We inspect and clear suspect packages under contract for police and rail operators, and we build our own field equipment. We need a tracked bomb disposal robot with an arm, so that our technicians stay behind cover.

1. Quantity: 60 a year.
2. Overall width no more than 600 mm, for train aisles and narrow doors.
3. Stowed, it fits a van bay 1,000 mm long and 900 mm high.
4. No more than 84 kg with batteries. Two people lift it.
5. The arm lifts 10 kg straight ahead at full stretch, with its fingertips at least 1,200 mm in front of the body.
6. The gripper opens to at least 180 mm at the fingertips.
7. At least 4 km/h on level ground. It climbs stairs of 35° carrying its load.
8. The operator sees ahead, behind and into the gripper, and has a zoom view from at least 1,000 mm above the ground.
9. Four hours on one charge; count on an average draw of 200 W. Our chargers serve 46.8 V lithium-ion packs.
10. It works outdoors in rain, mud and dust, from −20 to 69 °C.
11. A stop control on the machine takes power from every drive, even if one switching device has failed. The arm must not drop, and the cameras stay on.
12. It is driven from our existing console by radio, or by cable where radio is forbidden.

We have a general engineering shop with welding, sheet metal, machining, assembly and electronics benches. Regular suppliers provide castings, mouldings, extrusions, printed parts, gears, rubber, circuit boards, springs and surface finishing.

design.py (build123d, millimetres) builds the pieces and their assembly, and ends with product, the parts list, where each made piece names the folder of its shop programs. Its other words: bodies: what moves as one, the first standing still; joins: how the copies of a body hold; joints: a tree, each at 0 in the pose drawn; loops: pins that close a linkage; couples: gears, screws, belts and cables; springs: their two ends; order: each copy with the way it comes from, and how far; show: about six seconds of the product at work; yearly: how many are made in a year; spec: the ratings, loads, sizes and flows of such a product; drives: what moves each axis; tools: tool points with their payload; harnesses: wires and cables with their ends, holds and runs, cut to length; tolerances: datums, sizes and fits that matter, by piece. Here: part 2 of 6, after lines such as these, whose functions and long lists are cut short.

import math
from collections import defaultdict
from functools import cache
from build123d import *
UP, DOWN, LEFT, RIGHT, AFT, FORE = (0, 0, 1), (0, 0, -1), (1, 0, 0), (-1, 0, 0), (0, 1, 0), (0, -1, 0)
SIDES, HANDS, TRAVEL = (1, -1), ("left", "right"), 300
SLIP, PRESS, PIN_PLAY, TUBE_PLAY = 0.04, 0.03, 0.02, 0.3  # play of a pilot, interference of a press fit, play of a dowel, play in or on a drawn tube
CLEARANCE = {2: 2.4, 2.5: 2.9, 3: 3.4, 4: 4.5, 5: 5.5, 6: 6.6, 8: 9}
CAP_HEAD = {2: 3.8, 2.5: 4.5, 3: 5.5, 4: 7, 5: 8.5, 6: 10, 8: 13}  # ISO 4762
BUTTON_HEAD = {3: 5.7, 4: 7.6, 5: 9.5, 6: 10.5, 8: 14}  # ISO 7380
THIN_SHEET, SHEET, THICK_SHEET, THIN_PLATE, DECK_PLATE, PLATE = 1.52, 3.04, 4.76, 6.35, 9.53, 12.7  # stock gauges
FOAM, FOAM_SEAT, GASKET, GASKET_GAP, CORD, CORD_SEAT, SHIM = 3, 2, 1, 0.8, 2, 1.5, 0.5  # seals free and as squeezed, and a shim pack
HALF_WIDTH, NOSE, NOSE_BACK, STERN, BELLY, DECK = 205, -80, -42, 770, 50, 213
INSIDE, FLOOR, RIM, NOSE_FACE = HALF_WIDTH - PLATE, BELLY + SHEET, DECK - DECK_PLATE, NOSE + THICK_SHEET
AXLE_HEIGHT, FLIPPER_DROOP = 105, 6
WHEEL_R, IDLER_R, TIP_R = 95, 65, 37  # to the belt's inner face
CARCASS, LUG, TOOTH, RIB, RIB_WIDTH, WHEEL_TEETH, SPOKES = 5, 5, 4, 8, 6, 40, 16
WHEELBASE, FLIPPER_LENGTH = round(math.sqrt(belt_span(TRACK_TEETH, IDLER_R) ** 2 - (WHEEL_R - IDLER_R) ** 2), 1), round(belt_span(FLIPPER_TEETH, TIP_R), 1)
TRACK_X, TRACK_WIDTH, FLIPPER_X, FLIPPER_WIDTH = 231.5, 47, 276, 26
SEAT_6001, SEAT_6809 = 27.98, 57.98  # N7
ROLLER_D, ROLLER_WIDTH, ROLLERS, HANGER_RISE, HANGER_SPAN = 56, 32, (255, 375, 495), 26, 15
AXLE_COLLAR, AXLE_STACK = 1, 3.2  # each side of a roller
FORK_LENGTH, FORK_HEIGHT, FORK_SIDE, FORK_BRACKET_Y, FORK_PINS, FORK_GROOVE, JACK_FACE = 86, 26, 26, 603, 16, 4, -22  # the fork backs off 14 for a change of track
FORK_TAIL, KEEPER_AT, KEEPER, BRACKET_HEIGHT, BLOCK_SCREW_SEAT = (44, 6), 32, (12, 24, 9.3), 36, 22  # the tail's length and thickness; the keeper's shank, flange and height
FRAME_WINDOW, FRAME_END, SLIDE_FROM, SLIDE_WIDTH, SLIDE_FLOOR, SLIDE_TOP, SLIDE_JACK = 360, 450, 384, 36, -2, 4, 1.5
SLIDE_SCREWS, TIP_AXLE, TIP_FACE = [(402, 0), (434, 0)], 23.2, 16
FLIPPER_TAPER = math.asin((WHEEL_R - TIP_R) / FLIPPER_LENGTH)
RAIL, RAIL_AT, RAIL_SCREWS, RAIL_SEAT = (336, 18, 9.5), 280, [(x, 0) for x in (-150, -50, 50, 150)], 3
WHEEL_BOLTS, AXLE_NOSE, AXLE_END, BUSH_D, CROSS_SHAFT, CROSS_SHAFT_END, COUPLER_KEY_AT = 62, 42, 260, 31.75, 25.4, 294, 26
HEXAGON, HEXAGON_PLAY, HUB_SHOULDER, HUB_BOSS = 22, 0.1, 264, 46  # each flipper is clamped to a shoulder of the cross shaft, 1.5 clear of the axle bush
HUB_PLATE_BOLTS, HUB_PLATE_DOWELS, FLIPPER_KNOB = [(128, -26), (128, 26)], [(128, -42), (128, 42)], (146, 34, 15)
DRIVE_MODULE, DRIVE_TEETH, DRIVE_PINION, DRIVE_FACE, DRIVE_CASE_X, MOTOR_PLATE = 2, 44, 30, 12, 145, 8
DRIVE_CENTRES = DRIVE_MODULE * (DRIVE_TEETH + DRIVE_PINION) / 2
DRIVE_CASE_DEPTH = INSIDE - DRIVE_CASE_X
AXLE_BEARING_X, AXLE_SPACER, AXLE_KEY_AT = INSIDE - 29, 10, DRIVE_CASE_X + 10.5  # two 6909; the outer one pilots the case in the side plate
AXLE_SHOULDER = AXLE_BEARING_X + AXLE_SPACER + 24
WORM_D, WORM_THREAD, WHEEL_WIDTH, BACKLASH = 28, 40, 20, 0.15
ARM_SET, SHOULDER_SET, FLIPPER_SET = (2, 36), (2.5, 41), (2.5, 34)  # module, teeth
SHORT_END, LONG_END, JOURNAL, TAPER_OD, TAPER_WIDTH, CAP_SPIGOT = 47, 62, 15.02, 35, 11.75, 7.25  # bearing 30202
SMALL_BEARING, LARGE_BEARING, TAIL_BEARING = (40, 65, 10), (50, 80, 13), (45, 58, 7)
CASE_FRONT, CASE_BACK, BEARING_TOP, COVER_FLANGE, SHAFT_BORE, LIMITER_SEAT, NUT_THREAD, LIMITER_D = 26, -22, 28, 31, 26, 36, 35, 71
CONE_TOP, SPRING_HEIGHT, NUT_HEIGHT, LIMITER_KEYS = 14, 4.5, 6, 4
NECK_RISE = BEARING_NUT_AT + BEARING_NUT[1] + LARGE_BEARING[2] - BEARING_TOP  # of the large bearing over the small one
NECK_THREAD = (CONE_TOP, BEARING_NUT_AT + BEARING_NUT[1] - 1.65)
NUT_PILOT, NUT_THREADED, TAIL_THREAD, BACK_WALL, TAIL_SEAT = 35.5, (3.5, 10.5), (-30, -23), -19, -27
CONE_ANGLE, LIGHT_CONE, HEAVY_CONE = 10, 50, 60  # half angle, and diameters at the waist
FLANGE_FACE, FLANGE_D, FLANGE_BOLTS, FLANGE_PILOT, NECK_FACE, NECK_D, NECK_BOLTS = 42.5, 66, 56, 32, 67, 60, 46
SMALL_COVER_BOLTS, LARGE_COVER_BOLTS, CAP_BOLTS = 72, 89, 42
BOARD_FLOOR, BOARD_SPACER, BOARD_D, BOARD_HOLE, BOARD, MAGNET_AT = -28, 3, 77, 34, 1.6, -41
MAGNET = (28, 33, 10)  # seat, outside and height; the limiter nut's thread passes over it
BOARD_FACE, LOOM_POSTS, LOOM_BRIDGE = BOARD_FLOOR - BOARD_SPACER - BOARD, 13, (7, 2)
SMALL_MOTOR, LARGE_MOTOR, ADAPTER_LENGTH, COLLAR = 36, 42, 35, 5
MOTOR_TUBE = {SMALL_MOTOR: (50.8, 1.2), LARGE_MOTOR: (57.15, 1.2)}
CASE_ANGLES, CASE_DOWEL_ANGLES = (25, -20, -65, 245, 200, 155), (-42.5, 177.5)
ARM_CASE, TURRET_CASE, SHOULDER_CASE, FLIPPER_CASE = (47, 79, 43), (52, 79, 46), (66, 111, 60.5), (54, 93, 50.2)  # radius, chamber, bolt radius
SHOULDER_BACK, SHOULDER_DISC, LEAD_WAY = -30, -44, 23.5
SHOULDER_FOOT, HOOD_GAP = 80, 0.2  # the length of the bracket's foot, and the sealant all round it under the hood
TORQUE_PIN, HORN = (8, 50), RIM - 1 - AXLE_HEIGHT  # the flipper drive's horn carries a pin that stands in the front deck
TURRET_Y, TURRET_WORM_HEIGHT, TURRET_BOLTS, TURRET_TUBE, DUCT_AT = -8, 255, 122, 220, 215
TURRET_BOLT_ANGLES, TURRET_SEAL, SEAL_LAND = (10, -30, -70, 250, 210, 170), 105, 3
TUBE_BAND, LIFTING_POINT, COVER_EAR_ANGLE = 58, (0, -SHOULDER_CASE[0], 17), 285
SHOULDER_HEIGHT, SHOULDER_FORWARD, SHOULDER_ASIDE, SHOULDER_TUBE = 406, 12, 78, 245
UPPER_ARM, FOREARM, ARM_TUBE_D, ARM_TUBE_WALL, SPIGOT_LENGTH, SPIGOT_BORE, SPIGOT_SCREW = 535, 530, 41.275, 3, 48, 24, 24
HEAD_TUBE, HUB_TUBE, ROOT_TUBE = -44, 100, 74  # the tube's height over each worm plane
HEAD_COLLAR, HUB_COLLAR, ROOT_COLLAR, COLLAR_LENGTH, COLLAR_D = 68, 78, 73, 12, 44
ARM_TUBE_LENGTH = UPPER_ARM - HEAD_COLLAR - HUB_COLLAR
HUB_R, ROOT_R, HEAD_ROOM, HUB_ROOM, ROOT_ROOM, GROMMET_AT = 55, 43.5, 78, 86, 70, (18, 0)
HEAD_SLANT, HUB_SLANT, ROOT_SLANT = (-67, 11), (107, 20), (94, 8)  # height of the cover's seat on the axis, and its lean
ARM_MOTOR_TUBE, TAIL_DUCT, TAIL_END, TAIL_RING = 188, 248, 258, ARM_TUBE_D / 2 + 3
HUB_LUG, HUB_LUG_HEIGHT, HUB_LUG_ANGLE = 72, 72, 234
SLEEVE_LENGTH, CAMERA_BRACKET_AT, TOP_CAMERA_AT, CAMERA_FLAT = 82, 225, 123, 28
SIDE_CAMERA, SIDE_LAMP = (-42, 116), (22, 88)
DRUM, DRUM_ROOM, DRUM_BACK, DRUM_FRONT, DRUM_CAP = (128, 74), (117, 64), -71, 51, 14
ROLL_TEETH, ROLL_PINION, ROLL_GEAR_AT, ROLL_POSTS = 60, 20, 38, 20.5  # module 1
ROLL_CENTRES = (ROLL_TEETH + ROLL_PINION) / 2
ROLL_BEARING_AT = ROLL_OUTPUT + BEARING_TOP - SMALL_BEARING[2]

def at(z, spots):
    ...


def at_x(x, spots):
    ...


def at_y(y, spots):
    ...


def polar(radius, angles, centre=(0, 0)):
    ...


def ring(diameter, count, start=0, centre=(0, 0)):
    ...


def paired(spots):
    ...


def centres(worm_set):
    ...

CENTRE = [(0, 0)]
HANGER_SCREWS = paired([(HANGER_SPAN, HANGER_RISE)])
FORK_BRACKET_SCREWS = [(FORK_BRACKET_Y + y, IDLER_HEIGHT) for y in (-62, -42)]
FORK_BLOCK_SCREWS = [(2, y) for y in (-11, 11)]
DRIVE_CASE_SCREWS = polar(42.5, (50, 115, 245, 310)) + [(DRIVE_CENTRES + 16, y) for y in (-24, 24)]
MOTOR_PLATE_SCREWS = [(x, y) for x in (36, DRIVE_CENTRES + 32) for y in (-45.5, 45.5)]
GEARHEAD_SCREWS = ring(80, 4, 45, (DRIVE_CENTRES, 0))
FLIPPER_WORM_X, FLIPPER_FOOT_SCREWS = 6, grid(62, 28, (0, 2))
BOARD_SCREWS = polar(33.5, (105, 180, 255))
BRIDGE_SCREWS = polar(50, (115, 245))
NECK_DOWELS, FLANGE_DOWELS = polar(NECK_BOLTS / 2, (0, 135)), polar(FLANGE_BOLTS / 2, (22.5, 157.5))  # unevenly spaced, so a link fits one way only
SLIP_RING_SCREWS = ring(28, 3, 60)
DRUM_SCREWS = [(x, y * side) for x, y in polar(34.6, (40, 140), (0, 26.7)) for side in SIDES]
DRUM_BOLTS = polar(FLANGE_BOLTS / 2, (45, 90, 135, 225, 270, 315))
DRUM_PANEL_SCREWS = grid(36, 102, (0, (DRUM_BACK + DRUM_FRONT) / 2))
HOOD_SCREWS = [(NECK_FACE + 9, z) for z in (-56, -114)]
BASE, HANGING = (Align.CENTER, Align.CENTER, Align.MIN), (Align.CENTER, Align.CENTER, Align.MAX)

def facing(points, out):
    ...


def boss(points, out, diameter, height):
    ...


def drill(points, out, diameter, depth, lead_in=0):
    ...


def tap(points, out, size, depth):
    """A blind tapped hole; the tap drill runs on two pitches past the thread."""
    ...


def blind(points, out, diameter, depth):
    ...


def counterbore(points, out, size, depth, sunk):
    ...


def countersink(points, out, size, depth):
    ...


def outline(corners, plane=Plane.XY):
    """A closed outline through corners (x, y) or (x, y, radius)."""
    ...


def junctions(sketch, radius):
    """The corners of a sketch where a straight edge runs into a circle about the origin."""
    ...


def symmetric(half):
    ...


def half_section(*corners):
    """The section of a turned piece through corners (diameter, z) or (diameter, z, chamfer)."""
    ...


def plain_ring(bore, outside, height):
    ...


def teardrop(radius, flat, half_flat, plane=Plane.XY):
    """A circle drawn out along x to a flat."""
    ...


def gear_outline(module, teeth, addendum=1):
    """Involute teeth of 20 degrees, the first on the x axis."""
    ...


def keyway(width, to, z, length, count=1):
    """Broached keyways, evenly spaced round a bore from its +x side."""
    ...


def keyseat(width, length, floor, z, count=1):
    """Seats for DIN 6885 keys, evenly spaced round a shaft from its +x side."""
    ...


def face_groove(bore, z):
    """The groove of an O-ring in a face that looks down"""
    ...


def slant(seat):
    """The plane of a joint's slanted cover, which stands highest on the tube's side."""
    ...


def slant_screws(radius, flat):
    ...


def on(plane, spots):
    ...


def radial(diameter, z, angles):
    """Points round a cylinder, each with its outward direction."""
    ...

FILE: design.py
@cache
def make_roller_hanger():
    with BuildPart() as hanger:
        extrude(outline(symmetric([(8, -12, 8), (HANGER_SPAN + 10, HANGER_RISE - 4, 8), (HANGER_SPAN + 10, HANGER_RISE + 10, 6)])), DECK_PLATE, dir=UP)
        drill(at(DECK_PLATE, CENTRE), UP, 8, DECK_PLATE)
        countersink(at(DECK_PLATE, HANGER_SCREWS), UP, 6, DECK_PLATE)
    return hanger.part


@cache
def make_idler_fork():
    """Its inner leg slides in the side plate's groove, and its tail under a keeper."""
    inner, near, half, tongue = ROLLER_WIDTH / 2 + AXLE_COLLAR, ROLLER_WIDTH / 2 + AXLE_STACK, FORK_HEIGHT / 2, TRACK_X - HALF_WIDTH + FORK_GROOVE - 0.5
    with BuildPart() as fork:
        extrude(outline([(-FORK_LENGTH, -half), (half, -half, 12), (half, half, 12), (-FORK_LENGTH, half)], Plane.XY.offset(-tongue)), tongue + FORK_SIDE, dir=UP)
        extrude(outline([(-IDLER_R - 2, -inner, 7), (20, -inner), (20, near), (-IDLER_R - 2, near, 7)], Plane.XZ), 20, both=True, mode=Mode.SUBTRACT)
        with BuildSketch(Plane.XY.offset(HALF_WIDTH - TRACK_X)):
            add(outline([(0, -half), (FORK_TAIL[0], -half, 2), (FORK_TAIL[0], half, 2), (0, half)]))
            SlotCenterPoint((FORK_TAIL[0], 0), (KEEPER_AT - 8, 0), KEEPER[0] + 1.5, mode=Mode.SUBTRACT)
        extrude(amount=FORK_TAIL[1])
        with BuildSketch(Plane.XY.offset(FORK_SIDE)):
            with Locations((-FORK_LENGTH / 2, 0)):
                SlotOverall(62, 15)
        extrude(amount=-1, mode=Mode.SUBTRACT)
        drill(at(FORK_SIDE, CENTRE), UP, CLEARANCE[8], FORK_SIDE)
        drill(at(FORK_SIDE, CENTRE), UP, 15, 1)
        drill(at(-tongue, CENTRE), DOWN, 8, tongue)
        blind([(-FORK_LENGTH, 0, side * FORK_PINS) for side in SIDES], RIGHT, 10 - PRESS, 14)
    return fork.part


@cache
def make_fork_keeper():  # its flange holds the fork's tail to the side plate, with 0.1 of play to slide
    (shank, flange, height), under = KEEPER, FORK_TAIL[1] + 0.1
    with BuildPart() as keeper:
        revolve(half_section((0, 0), (shank, 0), (shank, under), (flange, under), (flange, height, 0.5), (0, height)))
        countersink(at(height, CENTRE), UP, 6, height)
    return keeper.part


@cache
def make_fork_bracket():
    wall = HALF_WIDTH - TRACK_X
    with BuildPart() as bracket:
        extrude(outline([(-74, wall), (12, wall), (12, FORK_SIDE, 3), (JACK_FACE, FORK_SIDE, 3), (JACK_FACE, wall + 10, 6.5), (-74, wall + 10, 3)], Plane.XZ), BRACKET_HEIGHT / 2, both=True)
        drill([(12, 0, 0)], LEFT, CLEARANCE[8], 20)
        drill([(JACK_FACE, 0, 0)], RIGHT, 8, 14)
        drill([(4, 0, FORK_SIDE)], UP, 5, FORK_SIDE - FORK_PINS)
        blind([(12, 0, side * FORK_PINS) for side in SIDES], LEFT, 10.1, 30)
        counterbore([(y - FORK_BRACKET_Y, 0, wall + 10) for y, z in FORK_BRACKET_SCREWS], UP, 8, 10, 2)
        counterbore(at(FORK_SIDE, FORK_BLOCK_SCREWS), UP, 6, FORK_SIDE - wall, FORK_SIDE - BLOCK_SCREW_SEAT)
    return bracket.part


@cache
def make_drive_case():
    with BuildPart() as case:
        extrude(drive_outline(), DRIVE_CASE_DEPTH)
        with BuildSketch() as gears:
            Circle(DRIVE_MODULE * (DRIVE_TEETH / 2 + 1) + 1.5)
            with Locations((DRIVE_CENTRES, 0)):
                Circle(DRIVE_MODULE * (DRIVE_PINION / 2 + 1) + 2)
            fillet(gears.vertices().filter_by_position(Axis.X, 10, DRIVE_CENTRES - 10), 3)
        extrude(amount=DRIVE_FACE + 4, mode=Mode.SUBTRACT)
        drill([(DRIVE_CENTRES, 0, 0)], DOWN, 40, DRIVE_CASE_DEPTH - 4)
        drill(at(DRIVE_CASE_DEPTH, CENTRE), UP, 68, INSIDE - AXLE_BEARING_X, 0.5)  # bearings 6909
        drill(at(DRIVE_CASE_DEPTH, CENTRE), UP, 62, DRIVE_CASE_DEPTH)
        tap(at(DRIVE_CASE_DEPTH, DRIVE_CASE_SCREWS), UP, 6, 14)
        tap(at(0, MOTOR_PLATE_SCREWS), DOWN, 5, 14)
    return case.part


def drive_outline():
    with BuildSketch() as sketch:
        Circle(51.5)
        add(outline([(0, -51.5), (DRIVE_CENTRES + 42, -51.5, 8), (DRIVE_CENTRES + 42, 51.5, 8), (0, 51.5)]))
    return sketch.sketch


@cache
def make_motor_plate():
    with BuildPart() as plate:
        extrude(drive_outline(), -MOTOR_PLATE)
        drill(at(0, CENTRE), UP, 53, MOTOR_PLATE)
        with Locations((-30, 0)):  # lets the motor come out past the cross shaft
            Box(60, CROSS_SHAFT + 2.6, MOTOR_PLATE, align=HANGING, mode=Mode.SUBTRACT)
        drill([(DRIVE_CENTRES, 0, -MOTOR_PLATE)], DOWN, 60, MOTOR_PLATE, 0.5)  # the gearhead's pilot
        countersink(at(0, GEARHEAD_SCREWS), UP, 6, MOTOR_PLATE)
        drill(at(0, MOTOR_PLATE_SCREWS), UP, 5.2, MOTOR_PLATE)
    return plate.part


@cache
def make_drive_axle():  # drawn from the hull's middle
    tail, gear, shoulder, flange, nose = DRIVE_CASE_X - 6, DRIVE_CASE_X + 2.5, AXLE_SHOULDER, TRACK_X - 3.5, AXLE_END
    with BuildPart() as axle:
        revolve(half_section((27, tail), (NUT_THREAD, tail, 1), (NUT_THREAD, gear - 2.65), (32.8, gear - 2.65), (32.8, gear), (LIMITER_SEAT - SLIP, gear), (LIMITER_SEAT - SLIP, AXLE_BEARING_X + 0.5),
                             (45, AXLE_BEARING_X + 0.5, 0.5), (45, shoulder), (50, shoulder, 1), (50, flange - 8), (78, flange - 8, 0.5), (78, flange, 0.5),
                             (AXLE_NOSE - SLIP, flange), (AXLE_NOSE - SLIP, nose, 1), (BUSH_D - PRESS, nose, 0.5), (BUSH_D - PRESS, nose - 90), (27, nose - 90)))
        keyseat(6, 14, 15, AXLE_KEY_AT, 2)
        drill(at(flange, ring(WHEEL_BOLTS, 4)), UP, 6, 8)
    return axle.part


@cache
def make_axle_spacer():  # its rim keeps it centred until the axle goes in
    with BuildPart() as spacer:
        revolve(half_section((45.1, 0, 0.5), (52, 0), (52, 3.5), (67, 3.5), (67, 6.5), (52, 6.5), (52, AXLE_SPACER), (45.1, AXLE_SPACER, 0.5)))
    return spacer.part


def spur_gear(module, teeth, width, bore, key, key_to, hub=None, keys=1):
    with BuildPart() as gear:
        extrude(gear_outline(module, teeth), width, dir=UP)
        if hub:
            boss(at(0, CENTRE), UP, *hub)
        top = hub[1] if hub else width
        drill(at(top, CENTRE), UP, bore, top, 0.4)
        keyway(key, key_to, 0, top, keys)
    return gear.part


@cache
def make_axle_gear():
    return spur_gear(DRIVE_MODULE, DRIVE_TEETH, DRIVE_FACE, LIMITER_SEAT, 6, 21.3, (51, AXLE_BEARING_X - DRIVE_CASE_X - 2), 2)


@cache
def make_drive_pinion():
    return spur_gear(DRIVE_MODULE, DRIVE_PINION, DRIVE_FACE + 2, 20, 6, 12.8, (36, 20))


@cache
def make_cross_shaft():
    with BuildPart() as shaft:
        Cylinder(CROSS_SHAFT / 2, 2 * CROSS_SHAFT_END)
        keyseat(8, 45, CROSS_SHAFT / 2 - 4, FLIPPER_WORM_X + FLANGE_FACE + COUPLER_KEY_AT, 2)
        for side in SIDES:
            with BuildSketch(Plane.XY.offset(side * HUB_SHOULDER)):
                Circle(CROSS_SHAFT)
                RegularPolygon((HEXAGON - HEXAGON_PLAY) / 2, 6, major_radius=False, rotation=30, mode=Mode.SUBTRACT)
            extrude(amount=side * (CROSS_SHAFT_END - HUB_SHOULDER), mode=Mode.SUBTRACT)
            tap(at(side * CROSS_SHAFT_END, CENTRE), (0, 0, side), 6, 18)
    return shaft.part


@cache
def make_flipper_coupler():
    with BuildPart() as coupler:
        revolve(half_section((FLANGE_PILOT, 0, 0.5), (FLANGE_D, 0, 0.5), (FLANGE_D, 5, 0.5), (HUB_BOSS, 5), (HUB_BOSS, 49, 1), (CROSS_SHAFT + SLIP, 49, 0.5), (CROSS_SHAFT + SLIP, 2.5), (FLANGE_PILOT, 2.5)))
        keyway(8, 16.2, 0, 49, 2)
        drill(at(5, ring(FLANGE_BOLTS, 8)), UP, CLEARANCE[5], 5)
        drill(at(5, FLANGE_DOWELS), UP, 5 + PIN_PLAY, 5)
        drill([(0, HUB_BOSS / 2, COUPLER_KEY_AT)], AFT, 6, 14)
    return coupler.part


@cache
def make_flipper_hub_plate():
    shoulder = HUB_SHOULDER - FLIPPER_X
    with BuildPart() as plate:
        extrude(outline([(-30, -22, 24), (116, -66, 8), (146, -66, 5), (146, 66, 5), (116, 66, 8), (-30, 22, 24)], Plane.XY.offset(15)), 8, dir=UP)
        chamfer(plate.edges().group_by(Axis.Z)[-1], 2)
        extrude(outline([(112, -50, 5), (146, -50, 5), (146, 50, 5), (112, 50, 5)], Plane.XY.offset(15)), 6, dir=DOWN)
        boss(at(shoulder, CENTRE), UP, HUB_BOSS, 15 - shoulder)
        with BuildSketch():
            RegularPolygon(HEXAGON / 2, 6, major_radius=False, rotation=30)
        extrude(amount=24, both=True, mode=Mode.SUBTRACT)
        drill(at(23, CENTRE), UP, 35, 4.5)
        counterbore(at(23, HUB_PLATE_BOLTS), UP, 8, 14, 8)
        drill(at(23, HUB_PLATE_DOWELS), UP, 6 + PIN_PLAY, 14)
        tap([FLIPPER_KNOB], LEFT, 4, 8)
    return plate.part


@cache
def make_end_washer():
    with BuildPart() as washer:
        revolve(half_section((0, 0), (34, 0), (34, 4.5, 0.5), (0, 4.5)))
        countersink(at(4.5, CENTRE), UP, 6, 4.5)
    return washer.part


def frame_edge(x):
    """Half the flipper frame's height; the wear rail on it stands 0.5 under the belt's teeth."""
    return (WHEEL_R - TOOTH - 0.5 - RAIL[2]) / math.cos(FLIPPER_TAPER) - x * math.tan(FLIPPER_TAPER)


def rail_seat(side):
    rise, run = math.sin(FLIPPER_TAPER), math.cos(FLIPPER_TAPER)
    return Plane((RAIL_AT, side * frame_edge(RAIL_AT), 0), x_dir=(run, -side * rise, 0), z_dir=(rise, side * run, 0))


@cache
def make_wear_rail():
    """The belt's teeth slide on its lands over a kerb, and its groove guides the rib."""
    length, width, height = RAIL
    with BuildPart() as rail:
        Box(length, width, height, align=BASE)
        chamfer(rail.edges().filter_by(Axis.Y).group_by(Axis.Z)[-1], 3)
        with Locations((0, 0, height)):
            Box(length, RIB_WIDTH + 1, RIB - TOOTH + 0.5, align=HANGING, mode=Mode.SUBTRACT)
        for z, slot in ((0, CLEARANCE[3]), (RAIL_SEAT, BUTTON_HEAD[3] + 0.5)):  # slots, as acetal grows in the heat
            with BuildSketch(Plane.XY.offset(z)):
                with Locations(*RAIL_SCREWS):
                    SlotCenterToCenter(2, slot)
            extrude(amount=height, mode=Mode.SUBTRACT)
    return rail.part


@cache
def make_flipper_frame():
    def bay(start, end, inset, radius):
        return [(x, side * (frame_edge(x) - inset), radius) for x, side in ((start, -1), (end, -1), (end, 1), (start, 1))]

    with BuildPart() as frame:
        extrude(outline(bay(110, FRAME_END, 0, 5)), 9, both=True)
        for start, end in ((150, 188), (200, FRAME_WINDOW)):
            extrude(outline(bay(start, end, 13, 8.5)), 9, both=True, mode=Mode.SUBTRACT)
        with BuildSketch(Plane.XY.offset(SLIDE_FLOOR)):
            with Locations((FRAME_WINDOW + 62, 0)):
                RectangleRounded(100, SLIDE_WIDTH + 0.2, 8.2)
        extrude(amount=20, mode=Mode.SUBTRACT)
        drill([(FRAME_WINDOW, 0, SLIDE_JACK)], RIGHT, 6, 12)
        drill(at(SLIDE_FLOOR, SLIDE_SCREWS), UP, 6, 9)
        drill(at(9, HUB_PLATE_BOLTS), UP, 8, 18)
        drill(at(9, HUB_PLATE_DOWELS), UP, 6 - PRESS, 18)
        for seat in map(rail_seat, SIDES):
            tap(on(seat, RAIL_SCREWS), seat.z_dir, 3, 6)
    return frame.part


@cache
def make_tip_slide():
    """Carries the tip wheels; a jack screw pushes it out to tension the belt."""
    with BuildPart() as slide:
        half = SLIDE_WIDTH / 2
        extrude(outline([(SLIDE_FROM, -half, 8), (FLIPPER_LENGTH, -half), (FLIPPER_LENGTH, half), (SLIDE_FROM, half, 8)], Plane.XY.offset(SLIDE_FLOOR)), SLIDE_TOP - SLIDE_FLOOR, dir=UP)
        boss([(FLIPPER_LENGTH, 0, -9)], UP, SLIDE_WIDTH, 18)
        drill([(FLIPPER_LENGTH, 0, 9)], UP, 24, 18)
        for side in SIDES:
            drill([(FLIPPER_LENGTH, 0, side * 9)], (0, 0, side), SEAT_6001, 8, 0.4)  # bearings 6001
        with BuildSketch(Plane.XY.offset(SLIDE_FLOOR)):
            with Locations(*[(x + 2.5, y) for x, y in SLIDE_SCREWS]):  # it backs off 9.5 for a change of belt
                SlotOverall(20, CLEARANCE[6])
        extrude(amount=10, mode=Mode.SUBTRACT)
    return slide.part


def tip_axle_blank():
    return half_section((0, -TIP_AXLE / 2), (12, -TIP_AXLE / 2, 0.3), (12, TIP_AXLE / 2, 0.3), (0, TIP_AXLE / 2))


@cache
def make_tip_axle():
    with BuildPart() as axle:
        revolve(tip_axle_blank())
        drill(at(TIP_AXLE / 2, CENTRE), UP, 6, TIP_AXLE)
    return axle.part


def tip_wheel_blank():
    outside, seat = 2 * (TIP_R - TOOTH), TIP_AXLE / 2
    return half_section((0, seat), (12 + SLIP, seat), (12 + SLIP, seat - 1.4), (SLIDE_WIDTH + 14, seat - 1.4), (SLIDE_WIDTH + 14, SLIDE_TOP + 1), (outside, SLIDE_TOP + 1, 0.5),
                        (outside, TIP_FACE + 1, 1), (outside - 12, TIP_FACE + 1), (outside - 14, TIP_FACE), (0, TIP_FACE))


@cache
def make_tip_wheel():
    with BuildPart() as wheel:
        revolve(tip_wheel_blank())
        countersink(at(TIP_FACE, CENTRE), UP, 6, TIP_FACE)
    return wheel.part


# Worm drives.


def worm_blank(module, end):
    """The worm's section without its thread; it runs in 30202 bearings."""
    tip, far, near = WORM_D + 2 * module, CAP_SPIGOT + TAPER_WIDTH - SHORT_END, end - CAP_SPIGOT - TAPER_WIDTH
    return half_section((0, far - 11), (JOURNAL, far - 11, 0.5), (JOURNAL, far), (20, far), (20, -WORM_THREAD / 2, 0.3), (tip, -WORM_THREAD / 2, 1), (tip, WORM_THREAD / 2, 1), (20, WORM_THREAD / 2, 0.3),
                        (20, near), (JOURNAL, near), (JOURNAL, near + 13, 0.5), (10, near + 13), (10, end + 9, 0.5), (0, end + 9))


def worm(module, end):
    lead, slope, root, top = math.pi * module, math.tan(math.radians(20)), -1.25 * module, module + 0.3
    turns = math.ceil(WORM_THREAD / 2 / lead + 0.5)
    with BuildPart() as groove:
        with BuildLine() as helix:
            Helix(lead, lead, WORM_D / 2)
        section = [(WORM_D / 2 + rise, side * (lead / 4 + rise * slope)) for rise, side in ((root, -1), (top, -1), (top, 1), (root, 1))]
        sweep(outline(section, Plane.XZ), helix.line, is_frenet=True)
    with BuildPart() as part:
        revolve(worm_blank(module, end))
        for turn in range(-turns, turns):
            with Locations(Location((0, 0, (turn + 0.25) * lead), (0, 0, 90))):
                add(groove.part, mode=Mode.SUBTRACT)
        with Locations((5, 0, end + 9)):  # the coupling's flat
            Box(2, 10, 12, align=HANGING, mode=Mode.SUBTRACT)
    return part.part


@cache
def make_light_worm():
    return worm(ARM_SET[0], SHORT_END)


@cache
def make_heavy_worm():
    return worm(SHOULDER_SET[0], LONG_END)


def on_cone(waist, z):
    return waist + 2 * (abs(z) - 1) * math.tan(math.radians(CONE_ANGLE)), z


def worm_wheel(module, teeth, waist):
    """A gear maker's throated wheel, hobbed to match its ground worm; the gaps are drawn straight at the lead angle"""
    half, pitch = WHEEL_WIDTH / 2, module * teeth / 2
    with BuildPart() as gap:
        with BuildSketch() as gaps:
            Circle(pitch + 1.45 * module)
            add(gear_outline(module, teeth, addendum=1.5), rotation=180 / teeth, mode=Mode.SUBTRACT)
        extrude(gaps.faces().sort_by(Axis.X)[-1], WHEEL_WIDTH, both=True)
    with BuildPart() as wheel:
        Cylinder(pitch + 1.4 * module, WHEEL_WIDTH)
        Torus(centres((module, teeth)), WORM_D / 2 - module, mode=Mode.SUBTRACT)
        with PolarLocations(0, teeth, 180 / teeth):
            add(gap.part, rotation=(-math.degrees(math.atan(module / WORM_D)), 0, 0), mode=Mode.SUBTRACT)
        revolve(half_section((0, -half), *[on_cone(waist, z) for z in (-half, -1, 1, half)], (0, half)), mode=Mode.SUBTRACT)
    return wheel.part


@cache
def make_arm_worm_wheel():
    return worm_wheel(*ARM_SET, LIGHT_CONE)


@cache
def make_shoulder_worm_wheel():
    return worm_wheel(*SHOULDER_SET, HEAVY_CONE)


@cache
def make_flipper_worm_wheel():
    return worm_wheel(*FLIPPER_SET, HEAVY_CONE)


def shaft_tail():
    """Magnet seat, the limiter nut's thread and pilot, and limiter seat of an output shaft."""
    start, stop = TAIL_THREAD
    shoulder, pilot, seat = MAGNET_AT + MAGNET[2], stop + 2.65, 1 - CONE_TOP - SPRING_HEIGHT
    return [(SHAFT_BORE, MAGNET_AT, 0.5), (MAGNET[0], MAGNET_AT), (MAGNET[0], shoulder), (32, shoulder), (32, start), (NUT_THREAD, start, 1), (NUT_THREAD, stop), (32.8, stop), (32.8, pilot),
            (NUT_PILOT - SLIP, pilot), (NUT_PILOT - SLIP, seat), (LIMITER_SEAT - SLIP, seat)]


@cache
def make_flanged_shaft():
    with BuildPart() as shaft:
        revolve(half_section(*shaft_tail(), (LIMITER_SEAT - SLIP, CONE_TOP + 0.5), (SMALL_BEARING[0], CONE_TOP + 0.5, 0.5), (SMALL_BEARING[0], BEARING_TOP), (50, BEARING_TOP, 0.5),
                             (50, FLANGE_FACE - 7), (FLANGE_D, FLANGE_FACE - 7, 0.5), (FLANGE_D, FLANGE_FACE, 0.5),
                             (FLANGE_PILOT - SLIP, FLANGE_FACE), (FLANGE_PILOT - SLIP, FLANGE_FACE + 2, 0.5), (SHAFT_BORE, FLANGE_FACE + 2, 1.5)))
        keyseat(6, 25, 15, 0, LIMITER_KEYS)
        drill(at(FLANGE_FACE, ring(FLANGE_BOLTS, 8)), UP, 5, 7)
        drill(at(FLANGE_FACE, FLANGE_DOWELS), UP, 5 - PRESS, 7)
    return shaft.part


@cache
def make_neck_shaft():
    """The limiter bears on a shoulder of its own, so its setting and wear leave the bearing's clamp alone."""
    seat, relief, shoulder = LARGE_BEARING[0], NECK_THREAD[1], BEARING_TOP + NECK_RISE
    with BuildPart() as shaft:
        revolve(half_section(*shaft_tail(), (LIMITER_SEAT - SLIP, CONE_TOP), (seat, CONE_TOP, 1), (seat, relief), (seat - 2.2, relief), (seat - 2.2, relief + 2.65), (seat, relief + 2.65),
                             (seat, shoulder), (NECK_D, shoulder, 0.5), (NECK_D, NECK_FACE, 1), (SHAFT_BORE, NECK_FACE, 1.5)))
        keyseat(6, 25, 15, 0, LIMITER_KEYS)
        tap(at(NECK_FACE, ring(NECK_BOLTS, 8, 22.5)), UP, 6, 15)
        blind(at(NECK_FACE, NECK_DOWELS), UP, 6 - PRESS, 12)
    return shaft.part


def limiter_cone(waist):
    """Two of these, keyed to the shaft, grip the worm wheel between them."""
    flange = WHEEL_WIDTH / 2 + 1
    with BuildPart() as cone:
        revolve(half_section((LIMITER_SEAT, 1.5), on_cone(waist, 1.5), on_cone(waist, flange), (LIMITER_D, flange), (LIMITER_D, CONE_TOP), (LIMITER_SEAT, CONE_TOP, 0.5)))
        keyway(6, 21.3, 0, CONE_TOP, LIMITER_KEYS)
    return cone.part


@cache
def make_light_limiter_cone():
    return limiter_cone(LIGHT_CONE)


@cache
def make_heavy_limiter_cone():
    return limiter_cone(HEAVY_CONE)


@cache
def make_limiter_nut():  # sets the disc spring, and is the journal of the shaft's tail
    (pilot, length), journal = NUT_THREADED, TAIL_BEARING[0]
    with BuildPart() as nut:
        revolve(half_section((NUT_PILOT, 0, 0.3), (journal, 0), (journal, length, 0.8), (NUT_THREAD, length), (NUT_THREAD, pilot), (NUT_PILOT, pilot)))
        blind(at(length, ring(39.5, 8)), UP, 2.5, 5)  # for a socket with eight pins: 580 N each at the shoulder's 92 N m
    return nut.part


def bearing_cover(bearing, seal, top, bolts, size):
    outside, flange = bolts + CAP_HEAD[size] + 0.5, COVER_FLANGE
    with BuildPart() as cover:
        revolve(half_section((bearing[1], CASE_FRONT, 0.3), (outside, CASE_FRONT), (outside, flange, 0.3), (bolts - CAP_HEAD[size] - 1, flange), (bolts - CAP_HEAD[size] - 1, top, 0.5),
                             (seal, top, 0.5), (seal, BEARING_TOP + SHIM), (bearing[1], BEARING_TOP + SHIM)))
        drill(at(flange, ring(bolts, 8, 22.5)), UP, CLEARANCE[size], flange - CASE_FRONT)
    return cover.part


@cache
def make_small_bearing_cover():
    return bearing_cover(SMALL_BEARING, 58, 34.5, SMALL_COVER_BOLTS, 3)


@cache
def make_large_bearing_cover():
    return bearing_cover(LARGE_BEARING, 72, 37, LARGE_COVER_BOLTS, 4)

def worm_case(case, worm_set, bearing, end, back, crown, sole=None):
    """The housing of a worm drive: the wheel goes in from the back, the output bearing from the front."""
    (radius, chamber, _), axis = case, centres(worm_set)
    small, motor = bearing == SMALL_BEARING, SMALL_MOTOR if end == SHORT_END else LARGE_MOTOR
    front = CASE_FRONT if small else CASE_FRONT + NECK_RISE
    with BuildPart() as part:
        with BuildSketch(Plane.XY.offset(back)) as plan:
            Circle(radius)
            add(outline([(-SHORT_END, 0), (end, 0), (end, axis + crown), (-SHORT_END, axis + crown)]))
            if sole:
                add(outline(symmetric([(38, -radius), (38, 0)])))
                add(outline([(0, 0), (end, 0), (end, HORN), (end - 24, HORN), (end - 24, axis + crown, 8.2), (0, axis + crown)]))
            if corners := junctions(plan, radius):
                fillet(corners, 4.2)
        extrude(amount=CASE_FRONT - back)
        if sole:
            split(bisect_by=Plane((0, sole, 0), z_dir=AFT))
        else:
            low, top = -radius - 1, axis + crown
            extrude(outline([(low, back), (top - 4, back), (top, back + 4), (top, CASE_FRONT - 7), (top - 7, CASE_FRONT), (low, CASE_FRONT)], Plane.YZ), 2 * radius, both=True, mode=Mode.INTERSECT)
        if not small:
            boss(at(CASE_FRONT, CENTRE), UP, LARGE_COVER_BOLTS + 10, NECK_RISE)
        drill(at(back, CENTRE), DOWN, chamber, (CONE_TOP if small else WHEEL_WIDTH / 2) + 1 - back, 0.5)
        drill(at(front, CENTRE), UP, bearing[1], bearing[2] + CASE_FRONT - BEARING_TOP, 0.4)
        drill(at(front, CENTRE), UP, bearing[1] - 7, front)
        drill([(end, axis, 0)], LEFT, WORM_D + 2 * worm_set[0] + 1, end + SHORT_END)
        for x, out, bolts in ((-SHORT_END, RIGHT, CAP_BOLTS), (end, LEFT, motor + 6)):
            drill([(x, axis, 0)], out, TAPER_OD, CAP_SPIGOT + TAPER_WIDTH + 1, 0.8)
            tap(at_x(x, ring(bolts, 4, 45, (axis, 0))), out, 3, 8)
        tap(at(front, ring(SMALL_COVER_BOLTS if small else LARGE_COVER_BOLTS, 8, 22.5)), UP, 3 if small else 4, 8.2)
    return part.part


@cache
def make_arm_worm_case():
    with BuildPart() as case:
        add(worm_case(ARM_CASE, ARM_SET, SMALL_BEARING, SHORT_END, CASE_BACK, 22))
        drill(at(CASE_FRONT, polar(ARM_CASE[2], CASE_ANGLES)), UP, 4.3, CASE_FRONT - CASE_BACK)
        blind(at(CASE_BACK, polar(ARM_CASE[2], CASE_DOWEL_ANGLES)), DOWN, 4 - PRESS, 7)
        with Locations((0, centres(ARM_SET) + 8, CASE_BACK)):  # the rib along the worm
            Box(2 * SHORT_END, 8, 5, align=HANGING)
    return case.part


@cache
def make_turret_case():
    with BuildPart() as case:
        add(worm_case(TURRET_CASE, ARM_SET, LARGE_BEARING, SHORT_END, CASE_BACK, 22))
        tap(at(CASE_BACK, polar(TURRET_CASE[2], CASE_ANGLES)), DOWN, 5, 13)
    return case.part


@cache
def make_shoulder_case():
    axis = centres(SHOULDER_SET)
    with BuildPart() as case:
        add(worm_case(SHOULDER_CASE, SHOULDER_SET, LARGE_BEARING, LONG_END, SHOULDER_BACK, 25))
        drill([(-SHORT_END - 10, axis, 0)], RIGHT, 49, 10)
        tap(at(SHOULDER_BACK, polar(SHOULDER_CASE[2], CASE_ANGLES)), DOWN, 5, 14)
        with BuildSketch(Plane.XY.offset(SHOULDER_BACK)):  # the way of the motor's leads, wholly under the bracket
            with Locations((29, axis)):
                SlotOverall(26, 9)
        extrude(amount=10, mode=Mode.SUBTRACT)
        drill([(LONG_END, axis, -LEAD_WAY)], LEFT, 5.5, 24)
        tap([LIFTING_POINT], FORE, 6, 18)  # takes an eye bolt in the shop, and a screw in service
        blind(at(SHOULDER_BACK, polar(SHOULDER_CASE[2], CASE_DOWEL_ANGLES)), DOWN, 4 - PRESS, 7)
    return case.part


@cache
def make_flipper_case():
    sole = FLOOR - AXLE_HEIGHT
    with BuildPart() as case:
        add(worm_case(FLIPPER_CASE, FLIPPER_SET, SMALL_BEARING, LONG_END, CASE_BACK, 24, sole))
        tap(at(CASE_BACK, polar(FLIPPER_CASE[2], CASE_ANGLES)), DOWN, 4, 10)
        tap(at_y(sole, FLIPPER_FOOT_SCREWS), FORE, 6, 10.5)
        blind([(TORQUE_PIN[1], HORN, TORQUE_PIN[0] - FLIPPER_WORM_X)], AFT, 12 - PRESS, 13)
    return case.part


def board_seat(chamber, back):
    """The wall that closes a worm case from behind; its seal or sealed bearing keeps the grease from the joint board."""
    revolve(half_section((0, min(back, BOARD_FLOOR)), (chamber - SLIP, min(back, BOARD_FLOOR)), (chamber - SLIP, BACK_WALL, 0.5), (0, BACK_WALL)))
    drill(at(BACK_WALL, CENTRE), UP, SEAT_6809, BACK_WALL - TAIL_SEAT, 0.5)
    drill(at(BACK_WALL, CENTRE), UP, 54, 30)
    tap(at(BOARD_FLOOR, BOARD_SCREWS), DOWN, 3, 6.2)


@cache
def make_flipper_case_back():
    with BuildPart() as back:
        boss(at(CASE_BACK, CENTRE), DOWN, 2 * FLIPPER_CASE[0], CASE_BACK - BOARD_FLOOR)
        split(bisect_by=Plane((0, FLOOR - AXLE_HEIGHT + 1, 0), z_dir=AFT))
        board_seat(FLIPPER_CASE[1], CASE_BACK)
        drill(at(CASE_BACK, polar(FLIPPER_CASE[2], CASE_ANGLES)), UP, CLEARANCE[4], CASE_BACK - BOARD_FLOOR)
    return back.part


@cache
def make_turret_base():
    sole = DECK - TURRET_WORM_HEIGHT
    with BuildPart() as base:
        revolve(half_section((80, sole), (TURRET_BOLTS + 14, sole), (TURRET_BOLTS + 14, sole + 7, 1), (2 * TURRET_CASE[0], sole + 7), (2 * TURRET_CASE[0], CASE_BACK), (0, CASE_BACK), (0, BOARD_FLOOR), (80, BOARD_FLOOR)))
        board_seat(TURRET_CASE[1], CASE_BACK)
        counterbore(at(sole, polar(TURRET_CASE[2], CASE_ANGLES)), DOWN, 5, CASE_BACK - sole, 11)
        drill(at(sole, polar(TURRET_BOLTS / 2, TURRET_BOLT_ANGLES)), DOWN, CLEARANCE[6], 7)
        face_groove(TURRET_SEAL, sole)
    return base.part


@cache
def make_slip_ring_bridge():
    with BuildPart() as bridge:
        with BuildSketch():
            Circle(18)
            for foot in BRIDGE_SCREWS:
                SlotCenterPoint((foot[0] / 2, foot[1] / 2), foot, 12)
        extrude(amount=SHEET)
        drill(at(SHEET, CENTRE), UP, 14, SHEET)
        drill(at(SHEET, BRIDGE_SCREWS + SLIP_RING_SCREWS), UP, CLEARANCE[3], SHEET)
    return bridge.part


@cache
def make_loom_bridge():  # the loom is tied to it on the joint's axis, so no twist reaches the plug
    (x, y), (width, thickness) = BOARD_SCREWS[0], LOOM_BRIDGE
    with BuildPart() as bridge:
        with BuildSketch():
            SlotCenterPoint((x, 0), (x, y), width)
        extrude(amount=-thickness)
        extrude(outline(symmetric([(2.5, 0), (2.5, 6), (3.5, 6), (3.5, 8)]), Plane.YZ.offset(x + width / 2)), 3, dir=RIGHT)  # the tongue that takes the tie
        drill(at(0, BOARD_SCREWS[::2]), UP, 3.2, thickness)
    return bridge.part


def sealed_spigot(length):
    """The spigot that sets a worm bearing, with its O-ring groove."""
    return [(TAPER_OD - SLIP, -length, 0.5), (TAPER_OD - SLIP, -5), (32.6, -5), (32.6, -3), (TAPER_OD - SLIP, -3), (TAPER_OD - SLIP, 0)]


@cache
def make_worm_cap():
    with BuildPart() as cap:
        revolve(half_section((0, -3), (29, -3), (29, SHIM - CAP_SPIGOT), *sealed_spigot(CAP_SPIGOT - SHIM), (48, 0), (48, 4, 0.5), (0, 4)))
        drill(at(4, ring(CAP_BOLTS, 4, 45)), UP, CLEARANCE[3], 4)
        drill(at(4, CENTRE), UP, 5, 7)  # grease plug
    return cap.part


def motor_adapter(motor):
    tube, wall = MOTOR_TUBE[motor]
    seat = round(tube - 2 * wall - TUBE_PLAY, 1)
    with BuildPart() as adapter:
        revolve(half_section((28, -CAP_SPIGOT), *sealed_spigot(CAP_SPIGOT), (round(tube) + 4, 0, 0.5), (round(tube) + 4, COLLAR, 0.5), (seat, COLLAR), (seat, ADAPTER_LENGTH, 0.5), (28, ADAPTER_LENGTH, 0.4)))
        drill(at(ADAPTER_LENGTH, ring(motor + 6, 4, 45)), UP, CLEARANCE[3], ADAPTER_LENGTH)
        for points, out in radial(seat, COLLAR + 8, (0, 180)):
            tap(points, out, 3, 6)
    return adapter.part


@cache
def make_small_motor_adapter():
    return motor_adapter(SMALL_MOTOR)


@cache
def make_large_motor_adapter():
    with BuildPart() as adapter:
        add(motor_adapter(LARGE_MOTOR))
        drill([(0, LEAD_WAY, ADAPTER_LENGTH)], UP, 5.5, ADAPTER_LENGTH)  # the way of the motor's leads
    return adapter.part


def motor_tube(motor, length):
    outside, wall = MOTOR_TUBE[motor]
    with BuildPart() as tube:
        add(plain_ring(outside - 2 * wall, outside, length))
        for points, out in radial(outside, 8, (0, 180)):
            drill(points, out, CLEARANCE[3], 4)
    return tube.part


@cache
def make_arm_motor_tube():
    return motor_tube(SMALL_MOTOR, ARM_MOTOR_TUBE)


@cache
def make_shoulder_motor_tube():
    return motor_tube(LARGE_MOTOR, SHOULDER_TUBE)


@cache
def make_turret_motor_tube():
    with BuildPart() as tube:
        add(motor_tube(SMALL_MOTOR, TURRET_TUBE))
        drill([(0, MOTOR_TUBE[SMALL_MOTOR][0] / 2, DUCT_AT - SHORT_END - COLLAR)], AFT, 12, 6)
    return tube.part


@cache
def make_motor_tube_band():
    bore = MOTOR_TUBE[SMALL_MOTOR][0] + TUBE_PLAY
    with BuildPart() as band:
        revolve(half_section((bore, 0, 0.5), (TUBE_BAND, 0, 1), (TUBE_BAND, 14), (TUBE_BAND - 3, 14), (TUBE_BAND - 3, 16), (TUBE_BAND, 16), (TUBE_BAND, 20, 1), (bore, 20)))
        for points, out in radial(TUBE_BAND, 8, (0, 180)):
            drill(points, out, CLEARANCE[3], 5)
    return band.part


def tube_cap(motor):
    outside, wall = MOTOR_TUBE[motor]
    seat = round(outside - 2 * wall - TUBE_PLAY, 1)
    with BuildPart() as cap:
        revolve(half_section((0, 3), (seat - 5, 3), (seat - 5, -8), (seat, -8, 0.5), (seat, 0), (round(outside), 0), (round(outside), 6, 2), (0, 6)))
    return cap.part


@cache
def make_turret_tube_cap():
    return tube_cap(SMALL_MOTOR)


@cache
def make_shoulder_tube_cap():
    return tube_cap(LARGE_MOTOR)


@cache
def make_cable_duct():  # leads the turret motor's wires down through the deck
    height = TURRET_WORM_HEIGHT - DECK
    with BuildPart() as duct:
        revolve(half_section((12, 0), (28, 0), (28, 3), (22, 6), (22, height - 20), (12, height - 20)))
        with Locations((0, 0, height)):
            Cylinder(MOTOR_TUBE[SMALL_MOTOR][0] / 2 + 0.1, 40, rotation=(90, 0, 0), mode=Mode.SUBTRACT)
    return duct.part


@cache
def make_tail_bracket():
    """Ties a motor tube to the arm tube and carries the motor's wires across; they are threaded through its open end."""
    start, motor, arm = SHORT_END + COLLAR + ARM_MOTOR_TUBE, Vector(centres(ARM_SET), 0), Vector(0, HEAD_TUBE)
    with BuildPart() as bracket:
        boss([(start - 4, motor.X, motor.Y)], LEFT, 56, TAIL_END - start + 4)
        with BuildSketch(Plane.YZ.offset(TAIL_DUCT - 9)):
            with Locations(arm):
                Circle(TAIL_RING)
            SlotCenterPoint((motor + arm) / 2, arm, 20)
        extrude(amount=18)
        drill([(start - 4, motor.X, motor.Y)], RIGHT, MOTOR_TUBE[SMALL_MOTOR][0] + 0.5, 4)
        drill([(start, motor.X, motor.Y)], RIGHT, 48, TAIL_END - start)
        drill([(start - 4, arm.X, arm.Y)], RIGHT, ARM_TUBE_D + 0.4, 30)
        for side in SIDES:
            drill([(TAIL_DUCT, side * TAIL_RING, HEAD_TUBE)], (0, side, 0), CLEARANCE[3], 5)
        drill([(TAIL_DUCT, motor.X, motor.Y)], (0, motor.X - arm.X, motor.Y - arm.Y), 12, (motor - arm).length)
    return bracket.part


@cache
def make_tail_cap():
    with BuildPart() as cap:
        revolve(half_section((0, 0), (43, 0), (43, -3), (47.6, -3, 0.5), (47.6, 0), (56, 0), (56, 3, 2), (0, 3)))
    return cap.part


# Arm.


@cache
def make_shoulder_bracket():
    sole = SHOULDER_HEIGHT - TURRET_WORM_HEIGHT - NECK_FACE
    axis = (SHOULDER_FORWARD, -SHOULDER_ASIDE)
    with BuildPart() as bracket:
        with BuildSketch(Plane.XY.offset(SHOULDER_DISC)) as upright:
            Circle(SHOULDER_CASE[0])
            add(outline(symmetric([(46, 0), (46, sole + 2)])))
            fillet(junctions(upright, SHOULDER_CASE[0]), 9)
        extrude(amount=SHOULDER_BACK - SHOULDER_DISC)
        extrude(outline(symmetric([(46, sole - 16), (46, sole + 2)]), Plane.XY.offset(SHOULDER_DISC)), SHOULDER_FOOT, dir=DOWN)
        board_seat(SHOULDER_CASE[1] - 0.1, SHOULDER_BACK)
        drill(at(SHOULDER_DISC, CENTRE), DOWN, 82, BOARD_FLOOR - SHOULDER_DISC)
        counterbore(at(SHOULDER_DISC, polar(SHOULDER_CASE[2], CASE_ANGLES)), DOWN, 5, SHOULDER_BACK - SHOULDER_DISC, 6)
        drill([(22, centres(SHOULDER_SET) - 4, SHOULDER_BACK)], UP, 12, SHOULDER_BACK - SHOULDER_DISC)  # the way of the motor's leads
        drill(at_y(sole + 2, [axis]), AFT, NECK_D + SLIP, 2, 0.4)
        drill(at_y(sole + 2, [axis]), AFT, 24, 18)
        counterbore(at_y(sole - 16, ring(NECK_BOLTS, 8, 22.5, axis)), FORE, 6, 16, 4)
        blind(at_y(sole, [(axis[0] + x, axis[1] + z) for x, z in NECK_DOWELS]), AFT, 6 + PIN_PLAY, 9)
        blind(at(SHOULDER_BACK, polar(SHOULDER_CASE[2], CASE_DOWEL_ANGLES)), UP, 4 + PIN_PLAY, 6)
        for side in SIDES:
            tap(at_x(side * 46, HOOD_SCREWS), (side, 0, 0), 4, 8)
    return bracket.part


@cache
def make_shoulder_hood():
    sole = SHOULDER_HEIGHT - TURRET_WORM_HEIGHT - NECK_FACE + 2
    crest, eave, toe = Vector(0, -50, -56), Vector(0, 54, -128), SHOULDER_DISC - SHOULDER_FOOT - HOOD_GAP
    with BuildPart() as hood:
        extrude(outline([(crest.Y, SHOULDER_DISC), (crest.Y, crest.Z, 3), (eave.Y, eave.Z, 3), (sole, eave.Z), (sole, SHOULDER_DISC)], Plane.YZ), 49, both=True)
        chamfer([edge for edge in hood.edges() if abs(edge.center().X) > 48 and edge.center().Z < SHOULDER_DISC - 1 and edge.center().Y < sole - 1], 2)
        room = [(crest.Y + 6, SHOULDER_DISC), (crest.Y + 6, crest.Z - 0.5), (eave.Y + 1, toe), (sole, toe), (sole, SHOULDER_DISC)]
        extrude(outline(room, Plane.YZ), 46 + HOOD_GAP, both=True, mode=Mode.SUBTRACT)
        with BuildSketch(Plane((crest + eave) / 2, x_dir=LEFT, z_dir=(eave - crest).cross(Vector(LEFT)))):
            RectangleRounded(80, 116, 5)
        extrude(amount=2.5)
        for side in SIDES:
            extrude(outline([(-2, -52, 2), (-2, -82, 2), (52, -120, 2), (64, -120, 2), (64, -52, 2)], Plane.YZ.offset(side * 49)), 2, dir=(side, 0, 0))
            drill(at_x(side * 49, HOOD_SCREWS), (side, 0, 0), CLEARANCE[4], 3)
    return hood.part


def tube_end(radius, collar, tube, base, seat, room, floor):
    """A hollow joint housing with a slanted cover seat and a spigot for an arm tube, along x."""
    cover, flat, way = slant(seat), collar - COLLAR_LENGTH, (0, 0, math.copysign(1, seat[0]))
    spigot = round(ARM_TUBE_D - 2 * ARM_TUBE_WALL - TUBE_PLAY, 1)
    with BuildPart() as part:
        extrude(teardrop(radius, flat, 25, Plane.XY.offset(base)), 110, dir=way)
        split(bisect_by=cover, keep=Keep.BOTTOM)
        with Locations(*facing([(0, 0, floor)], way)):
            Cylinder(room / 2, 110, align=BASE, mode=Mode.SUBTRACT)
        boss([(flat, 0, tube)], LEFT, COLLAR_D - 0.5, COLLAR_LENGTH)
        boss([(collar, 0, tube)], LEFT, spigot, SPIGOT_LENGTH)
        chamfer(part.edges().filter_by(GeomType.CIRCLE).sort_by(Axis.X)[-1], 1)
        drill([(collar + SPIGOT_LENGTH, 0, tube)], LEFT, SPIGOT_BORE, collar + SPIGOT_LENGTH - 10, 3)  # funnelled, and wide enough for the loom's plugs
        for side in SIDES:
            drill([(collar + SPIGOT_SCREW, side * spigot / 2, tube)], (0, side, 0), 5, 8)
        tap(on(cover, slant_screws((radius + room / 2) / 2, flat)), cover.z_dir, 3, 6)
    return part.part


def joint_cover(radius, collar, room):
    with BuildPart() as cover:
        extrude(teardrop(radius, collar - COLLAR_LENGTH, 25), SHEET, dir=UP)
        countersink(at(SHEET, slant_screws((radius + room / 2) / 2, collar - COLLAR_LENGTH)), UP, 3, SHEET)
    return cover.part


def joint_gasket(radius, collar, room):
    with BuildPart() as gasket:
        extrude(teardrop(radius, collar - COLLAR_LENGTH, 25), GASKET, dir=UP)
        drill(at(GASKET, CENTRE), UP, room, GASKET)
        drill(at(GASKET, slant_screws((radius + room / 2) / 2, collar - COLLAR_LENGTH)), UP, CLEARANCE[3], GASKET)
    return gasket.part


@cache
def make_joint_head():
    with BuildPart() as head:
        add(tube_end(ARM_CASE[0], HEAD_COLLAR, HEAD_TUBE, CASE_BACK, HEAD_SLANT, HEAD_ROOM, BOARD_FLOOR))
        board_seat(ARM_CASE[1], CASE_BACK)
        tap(at(CASE_BACK, polar(ARM_CASE[2], CASE_ANGLES)), UP, 4, 8.2)
        blind(at(CASE_BACK, polar(ARM_CASE[2], CASE_DOWEL_ANGLES)), UP, 4 + PIN_PLAY, 6)
    return head.part


@cache
def make_joint_head_gasket():
    return joint_gasket(ARM_CASE[0], HEAD_COLLAR, HEAD_ROOM)


@cache
def make_joint_head_cover():
    return joint_cover(ARM_CASE[0], HEAD_COLLAR, HEAD_ROOM)


@cache
def make_shoulder_hub():
    with BuildPart() as hub:
        add(tube_end(HUB_R, HUB_COLLAR, HUB_TUBE, 38, HUB_SLANT, HUB_ROOM, NECK_FACE + 8))
        with BuildSketch(Plane.XY.offset(HUB_LUG_HEIGHT).rotated((0, 0, HUB_LUG_ANGLE))) as lug:
            Circle(HUB_R)
            add(outline([(0, -13), (HUB_LUG, -13, 4), (HUB_LUG, 13, 4), (0, 13)]))
            fillet(junctions(lug, HUB_R), 8.2)
            Circle(HUB_R - 2, mode=Mode.SUBTRACT)
        extrude(amount=12, both=True)
        for points, out in radial(2 * HUB_LUG, HUB_LUG_HEIGHT, [HUB_LUG_ANGLE]):
            tap(points, out, 6, 18)
        drill(at(38, CENTRE), DOWN, 100, 20)
        drill(at(58, CENTRE), DOWN, NECK_D + SLIP, NECK_FACE - 58, 0.5)
        drill(at(NECK_FACE + 8, CENTRE), UP, SHAFT_BORE + 2, 8, 2)
        drill(at(NECK_FACE + 8, ring(NECK_BOLTS, 8, 22.5)), UP, CLEARANCE[6], 8)
        drill(at(NECK_FACE + 8, NECK_DOWELS), UP, 6 + PIN_PLAY, 8)
    return hub.part


@cache
def make_shoulder_hub_gasket():
    return joint_gasket(HUB_R, HUB_COLLAR, HUB_ROOM)


@cache
def make_shoulder_hub_cover():
    with BuildPart() as cover:
        add(joint_cover(HUB_R, HUB_COLLAR, HUB_ROOM))
        ear = [(HUB_R - 2, -11), (HUB_R + 10, -6, 4), (HUB_R + 10, 6, 4), (HUB_R - 2, 11)]
        extrude(outline(ear, Plane.XY.rotated((0, 0, COVER_EAR_ANGLE))), SHEET, dir=UP)
    return cover.part


@cache
def make_forearm_root():
    with BuildPart() as root:
        add(tube_end(ROOT_R, ROOT_COLLAR, ROOT_TUBE, FLANGE_FACE - 7, ROOT_SLANT, ROOT_ROOM, FLANGE_FACE + 5))
        drill(at(FLANGE_FACE - 7, CENTRE), DOWN, FLANGE_D + 2, 7)
        drill(at(FLANGE_FACE, CENTRE), DOWN, FLANGE_PILOT, 5, 0.5)
        drill(at(FLANGE_FACE, ring(FLANGE_BOLTS, 8)), DOWN, CLEARANCE[5], 5)
        drill(at(FLANGE_FACE, FLANGE_DOWELS), DOWN, 5 + PIN_PLAY, 5)
    return root.part


@cache
def make_forearm_root_gasket():
    return joint_gasket(ROOT_R, ROOT_COLLAR, ROOT_ROOM)


@cache
def make_forearm_root_cover():
    with BuildPart() as cover:
        add(joint_cover(ROOT_R, ROOT_COLLAR, ROOT_ROOM))
        drill(at(SHEET, [GROMMET_AT]), UP, 12, SHEET)
    return cover.part


@cache
def make_arm_tube():
    """Drawn from the end that takes the joint head."""
    toward_motor = math.degrees(math.atan2(-HEAD_TUBE, centres(ARM_SET)))
    with BuildPart() as tube:
        add(plain_ring(ARM_TUBE_D - 2 * ARM_TUBE_WALL, ARM_TUBE_D, ARM_TUBE_LENGTH))
        for points, out in radial(ARM_TUBE_D, SPIGOT_SCREW, (0, 180)) + radial(ARM_TUBE_D, ARM_TUBE_LENGTH - SPIGOT_SCREW, (0, 180)):
            drill(points, out, 5.2, 6)
        for points, out in radial(ARM_TUBE_D, TAIL_DUCT - HEAD_COLLAR, [toward_motor]):
            drill(points, out, 12, 8)
        for points, out in radial(ARM_TUBE_D, TAIL_DUCT - HEAD_COLLAR, (0, 180)):
            drill(points, out, 3, 6)
    return tube.part


@cache
def make_forearm_sleeve():
    with BuildPart() as sleeve:
        revolve(half_section((ARM_TUBE_D + 0.2, 0), (62, 0, 2), (62, SLEEVE_LENGTH - 10), (66, SLEEVE_LENGTH - 10, 1), (66, SLEEVE_LENGTH, 2), (50, SLEEVE_LENGTH),
                             (50, CAMERA_BRACKET_AT - ROOT_COLLAR - 1, 1), (42, CAMERA_BRACKET_AT - ROOT_COLLAR - 1), (42, SLEEVE_LENGTH), (ARM_TUBE_D + 0.2, SLEEVE_LENGTH)))
        with Locations((-CAMERA_FLAT - 5, 0, TOP_CAMERA_AT - ROOT_COLLAR)):  # the gripper camera's seat
            Box(10, 40, 36, mode=Mode.SUBTRACT)
        for points, out in radial(70, SPIGOT_SCREW, (0, 180)):
            drill(points, out, 11, 16)
        tap([(-CAMERA_FLAT, y, TOP_CAMERA_AT - ROOT_COLLAR) for y in (-9, 9)], RIGHT, 3, 6)
    return sleeve.part


@cache
def make_camera_bracket():
    """Clamps round the forearm and carries the aiming camera and a lamp."""
    with BuildPart() as bracket:
        with BuildSketch() as face:
            Circle(30)
            SlotCenterPoint((SIDE_LAMP[0] / 2, SIDE_LAMP[1] / 2), SIDE_LAMP, 22)
            SlotCenterPoint(((SIDE_LAMP[0] + SIDE_CAMERA[0]) / 2, (SIDE_LAMP[1] + SIDE_CAMERA[1]) / 2), SIDE_CAMERA, 18)
            with Locations(SIDE_LAMP):
                Circle(24)
            with Locations(SIDE_CAMERA):
                Circle(29)
            with Locations((0, -32)):
                Rectangle(22, 18)
            fillet([corner for corner in face.vertices() if len({edge.geom_type for edge in face.edges() if corner.distance_to(edge) < 0.001}) > 1], 4.2)
        extrude(amount=20)
        drill(at(20, CENTRE), UP, ARM_TUBE_D + SLIP, 20, 0.4)
        drill(at(20, [SIDE_LAMP]), UP, 36 + SLIP, 20)
        drill(at(20, [SIDE_CAMERA]), UP, 46 + SLIP, 20)
        with Locations((0, -32, 10)):
            Box(4.2, 26, 20, mode=Mode.SUBTRACT)
        drill([(-11, -35, 10)], RIGHT, CLEARANCE[5], 11)
        drill([(11, -35, 10)], LEFT, 5, 11)
        drill([(SIDE_LAMP[0] + 24, SIDE_LAMP[1], 10)], LEFT, 6, 8)
        drill([(SIDE_CAMERA[0], SIDE_CAMERA[1] + 29, 10)], AFT, 6, 8)
    return bracket.part


# Drum and gripper.


def oval(size, z, grow=0):
    with BuildSketch(Plane.XY.offset(z)) as sketch:
        SlotOverall(size[0] + grow, size[1] + grow, rotation=90)
    return sketch.sketch


@cache
def make_drum():
    with BuildPart() as drum:
        extrude(oval(DRUM, DRUM_BACK), DRUM_FRONT - DRUM_BACK)
        extrude(oval(DRUM_ROOM, DRUM_BACK), DRUM_FRONT - DRUM_BACK, mode=Mode.SUBTRACT)
        drill(at_x(DRUM[1] / 2, CENTRE), LEFT, FLANGE_PILOT, 6, 0.5)
        drill(at_x(DRUM[1] / 2, DRUM_BOLTS), LEFT, CLEARANCE[5], 6)
        drill(at_x(DRUM[1] / 2, [(y, z) for z, y in FLANGE_DOWELS]), LEFT, 5 + PIN_PLAY, 6)
        drill(at_x(-DRUM[1] / 2, DRUM_BOLTS), RIGHT, 9, 6)  # access for the driver
        drill(at_x(-DRUM[1] / 2, DRUM_PANEL_SCREWS), RIGHT, 3, 6)
        tap(at(DRUM_FRONT, DRUM_SCREWS), UP, 3, 9)
        tap(at(DRUM_BACK, DRUM_SCREWS), DOWN, 3, 9)
    return drum.part


@cache
def make_drum_panel():
    with BuildPart() as panel:
        with BuildSketch(Plane.YZ.offset(-DRUM[1] / 2)):
            with Locations((0, (DRUM_BACK + DRUM_FRONT) / 2)):
                RectangleRounded(DRUM[0] - DRUM[1], DRUM_FRONT - DRUM_BACK - 6, 4)
        extrude(amount=-THIN_SHEET)
        drill(at_x(-DRUM[1] / 2, DRUM_PANEL_SCREWS), LEFT, CLEARANCE[3], 2)
    return panel.part


def drum_cap(z, way):
    with BuildPart() as cap:
        extrude(oval(DRUM, z, 5), way * DRUM_CAP)
        chamfer(cap.edges().group_by(Axis.Z)[-1 if way > 0 else 0], 2)
        extrude(oval(DRUM_ROOM, z, -0.1), -way * 2)
        counterbore(at(z + way * DRUM_CAP, DRUM_SCREWS), (0, 0, way), 3, DRUM_CAP, 5)
    return cap.part


@cache
def make_drum_rear_cap():
    with BuildPart() as cap:
        add(drum_cap(DRUM_BACK, -1))
        extrude(oval(DRUM_ROOM, DRUM_BACK + 2, -6), 1 - DRUM_CAP, mode=Mode.SUBTRACT)
    return cap.part


@cache
def make_drum_front_cap():
    face = DRUM_FRONT + DRUM_CAP
    with BuildPart() as cap:
        add(drum_cap(DRUM_FRONT, 1))
        drill(at(face, CENTRE), UP, SMALL_BEARING[1], face - ROLL_BEARING_AT, 0.4)
        drill(at(face, CENTRE), UP, SMALL_BEARING[1] - 7, DRUM_CAP + 2)
        tap(at(face, ring(SMALL_COVER_BOLTS, 8, 22.5)), UP, 3, 8.2)
        for diameter, depth in ((28, 2), (10, 4)):  # clears the pinion and its screw
            drill([(0, ROLL_CENTRES, DRUM_FRONT - 2)], DOWN, diameter, depth)
        tap(at(DRUM_FRONT - 2, paired([(ROLL_POSTS, ROLL_CENTRES)])), DOWN, 3, 10)
    return cap.part
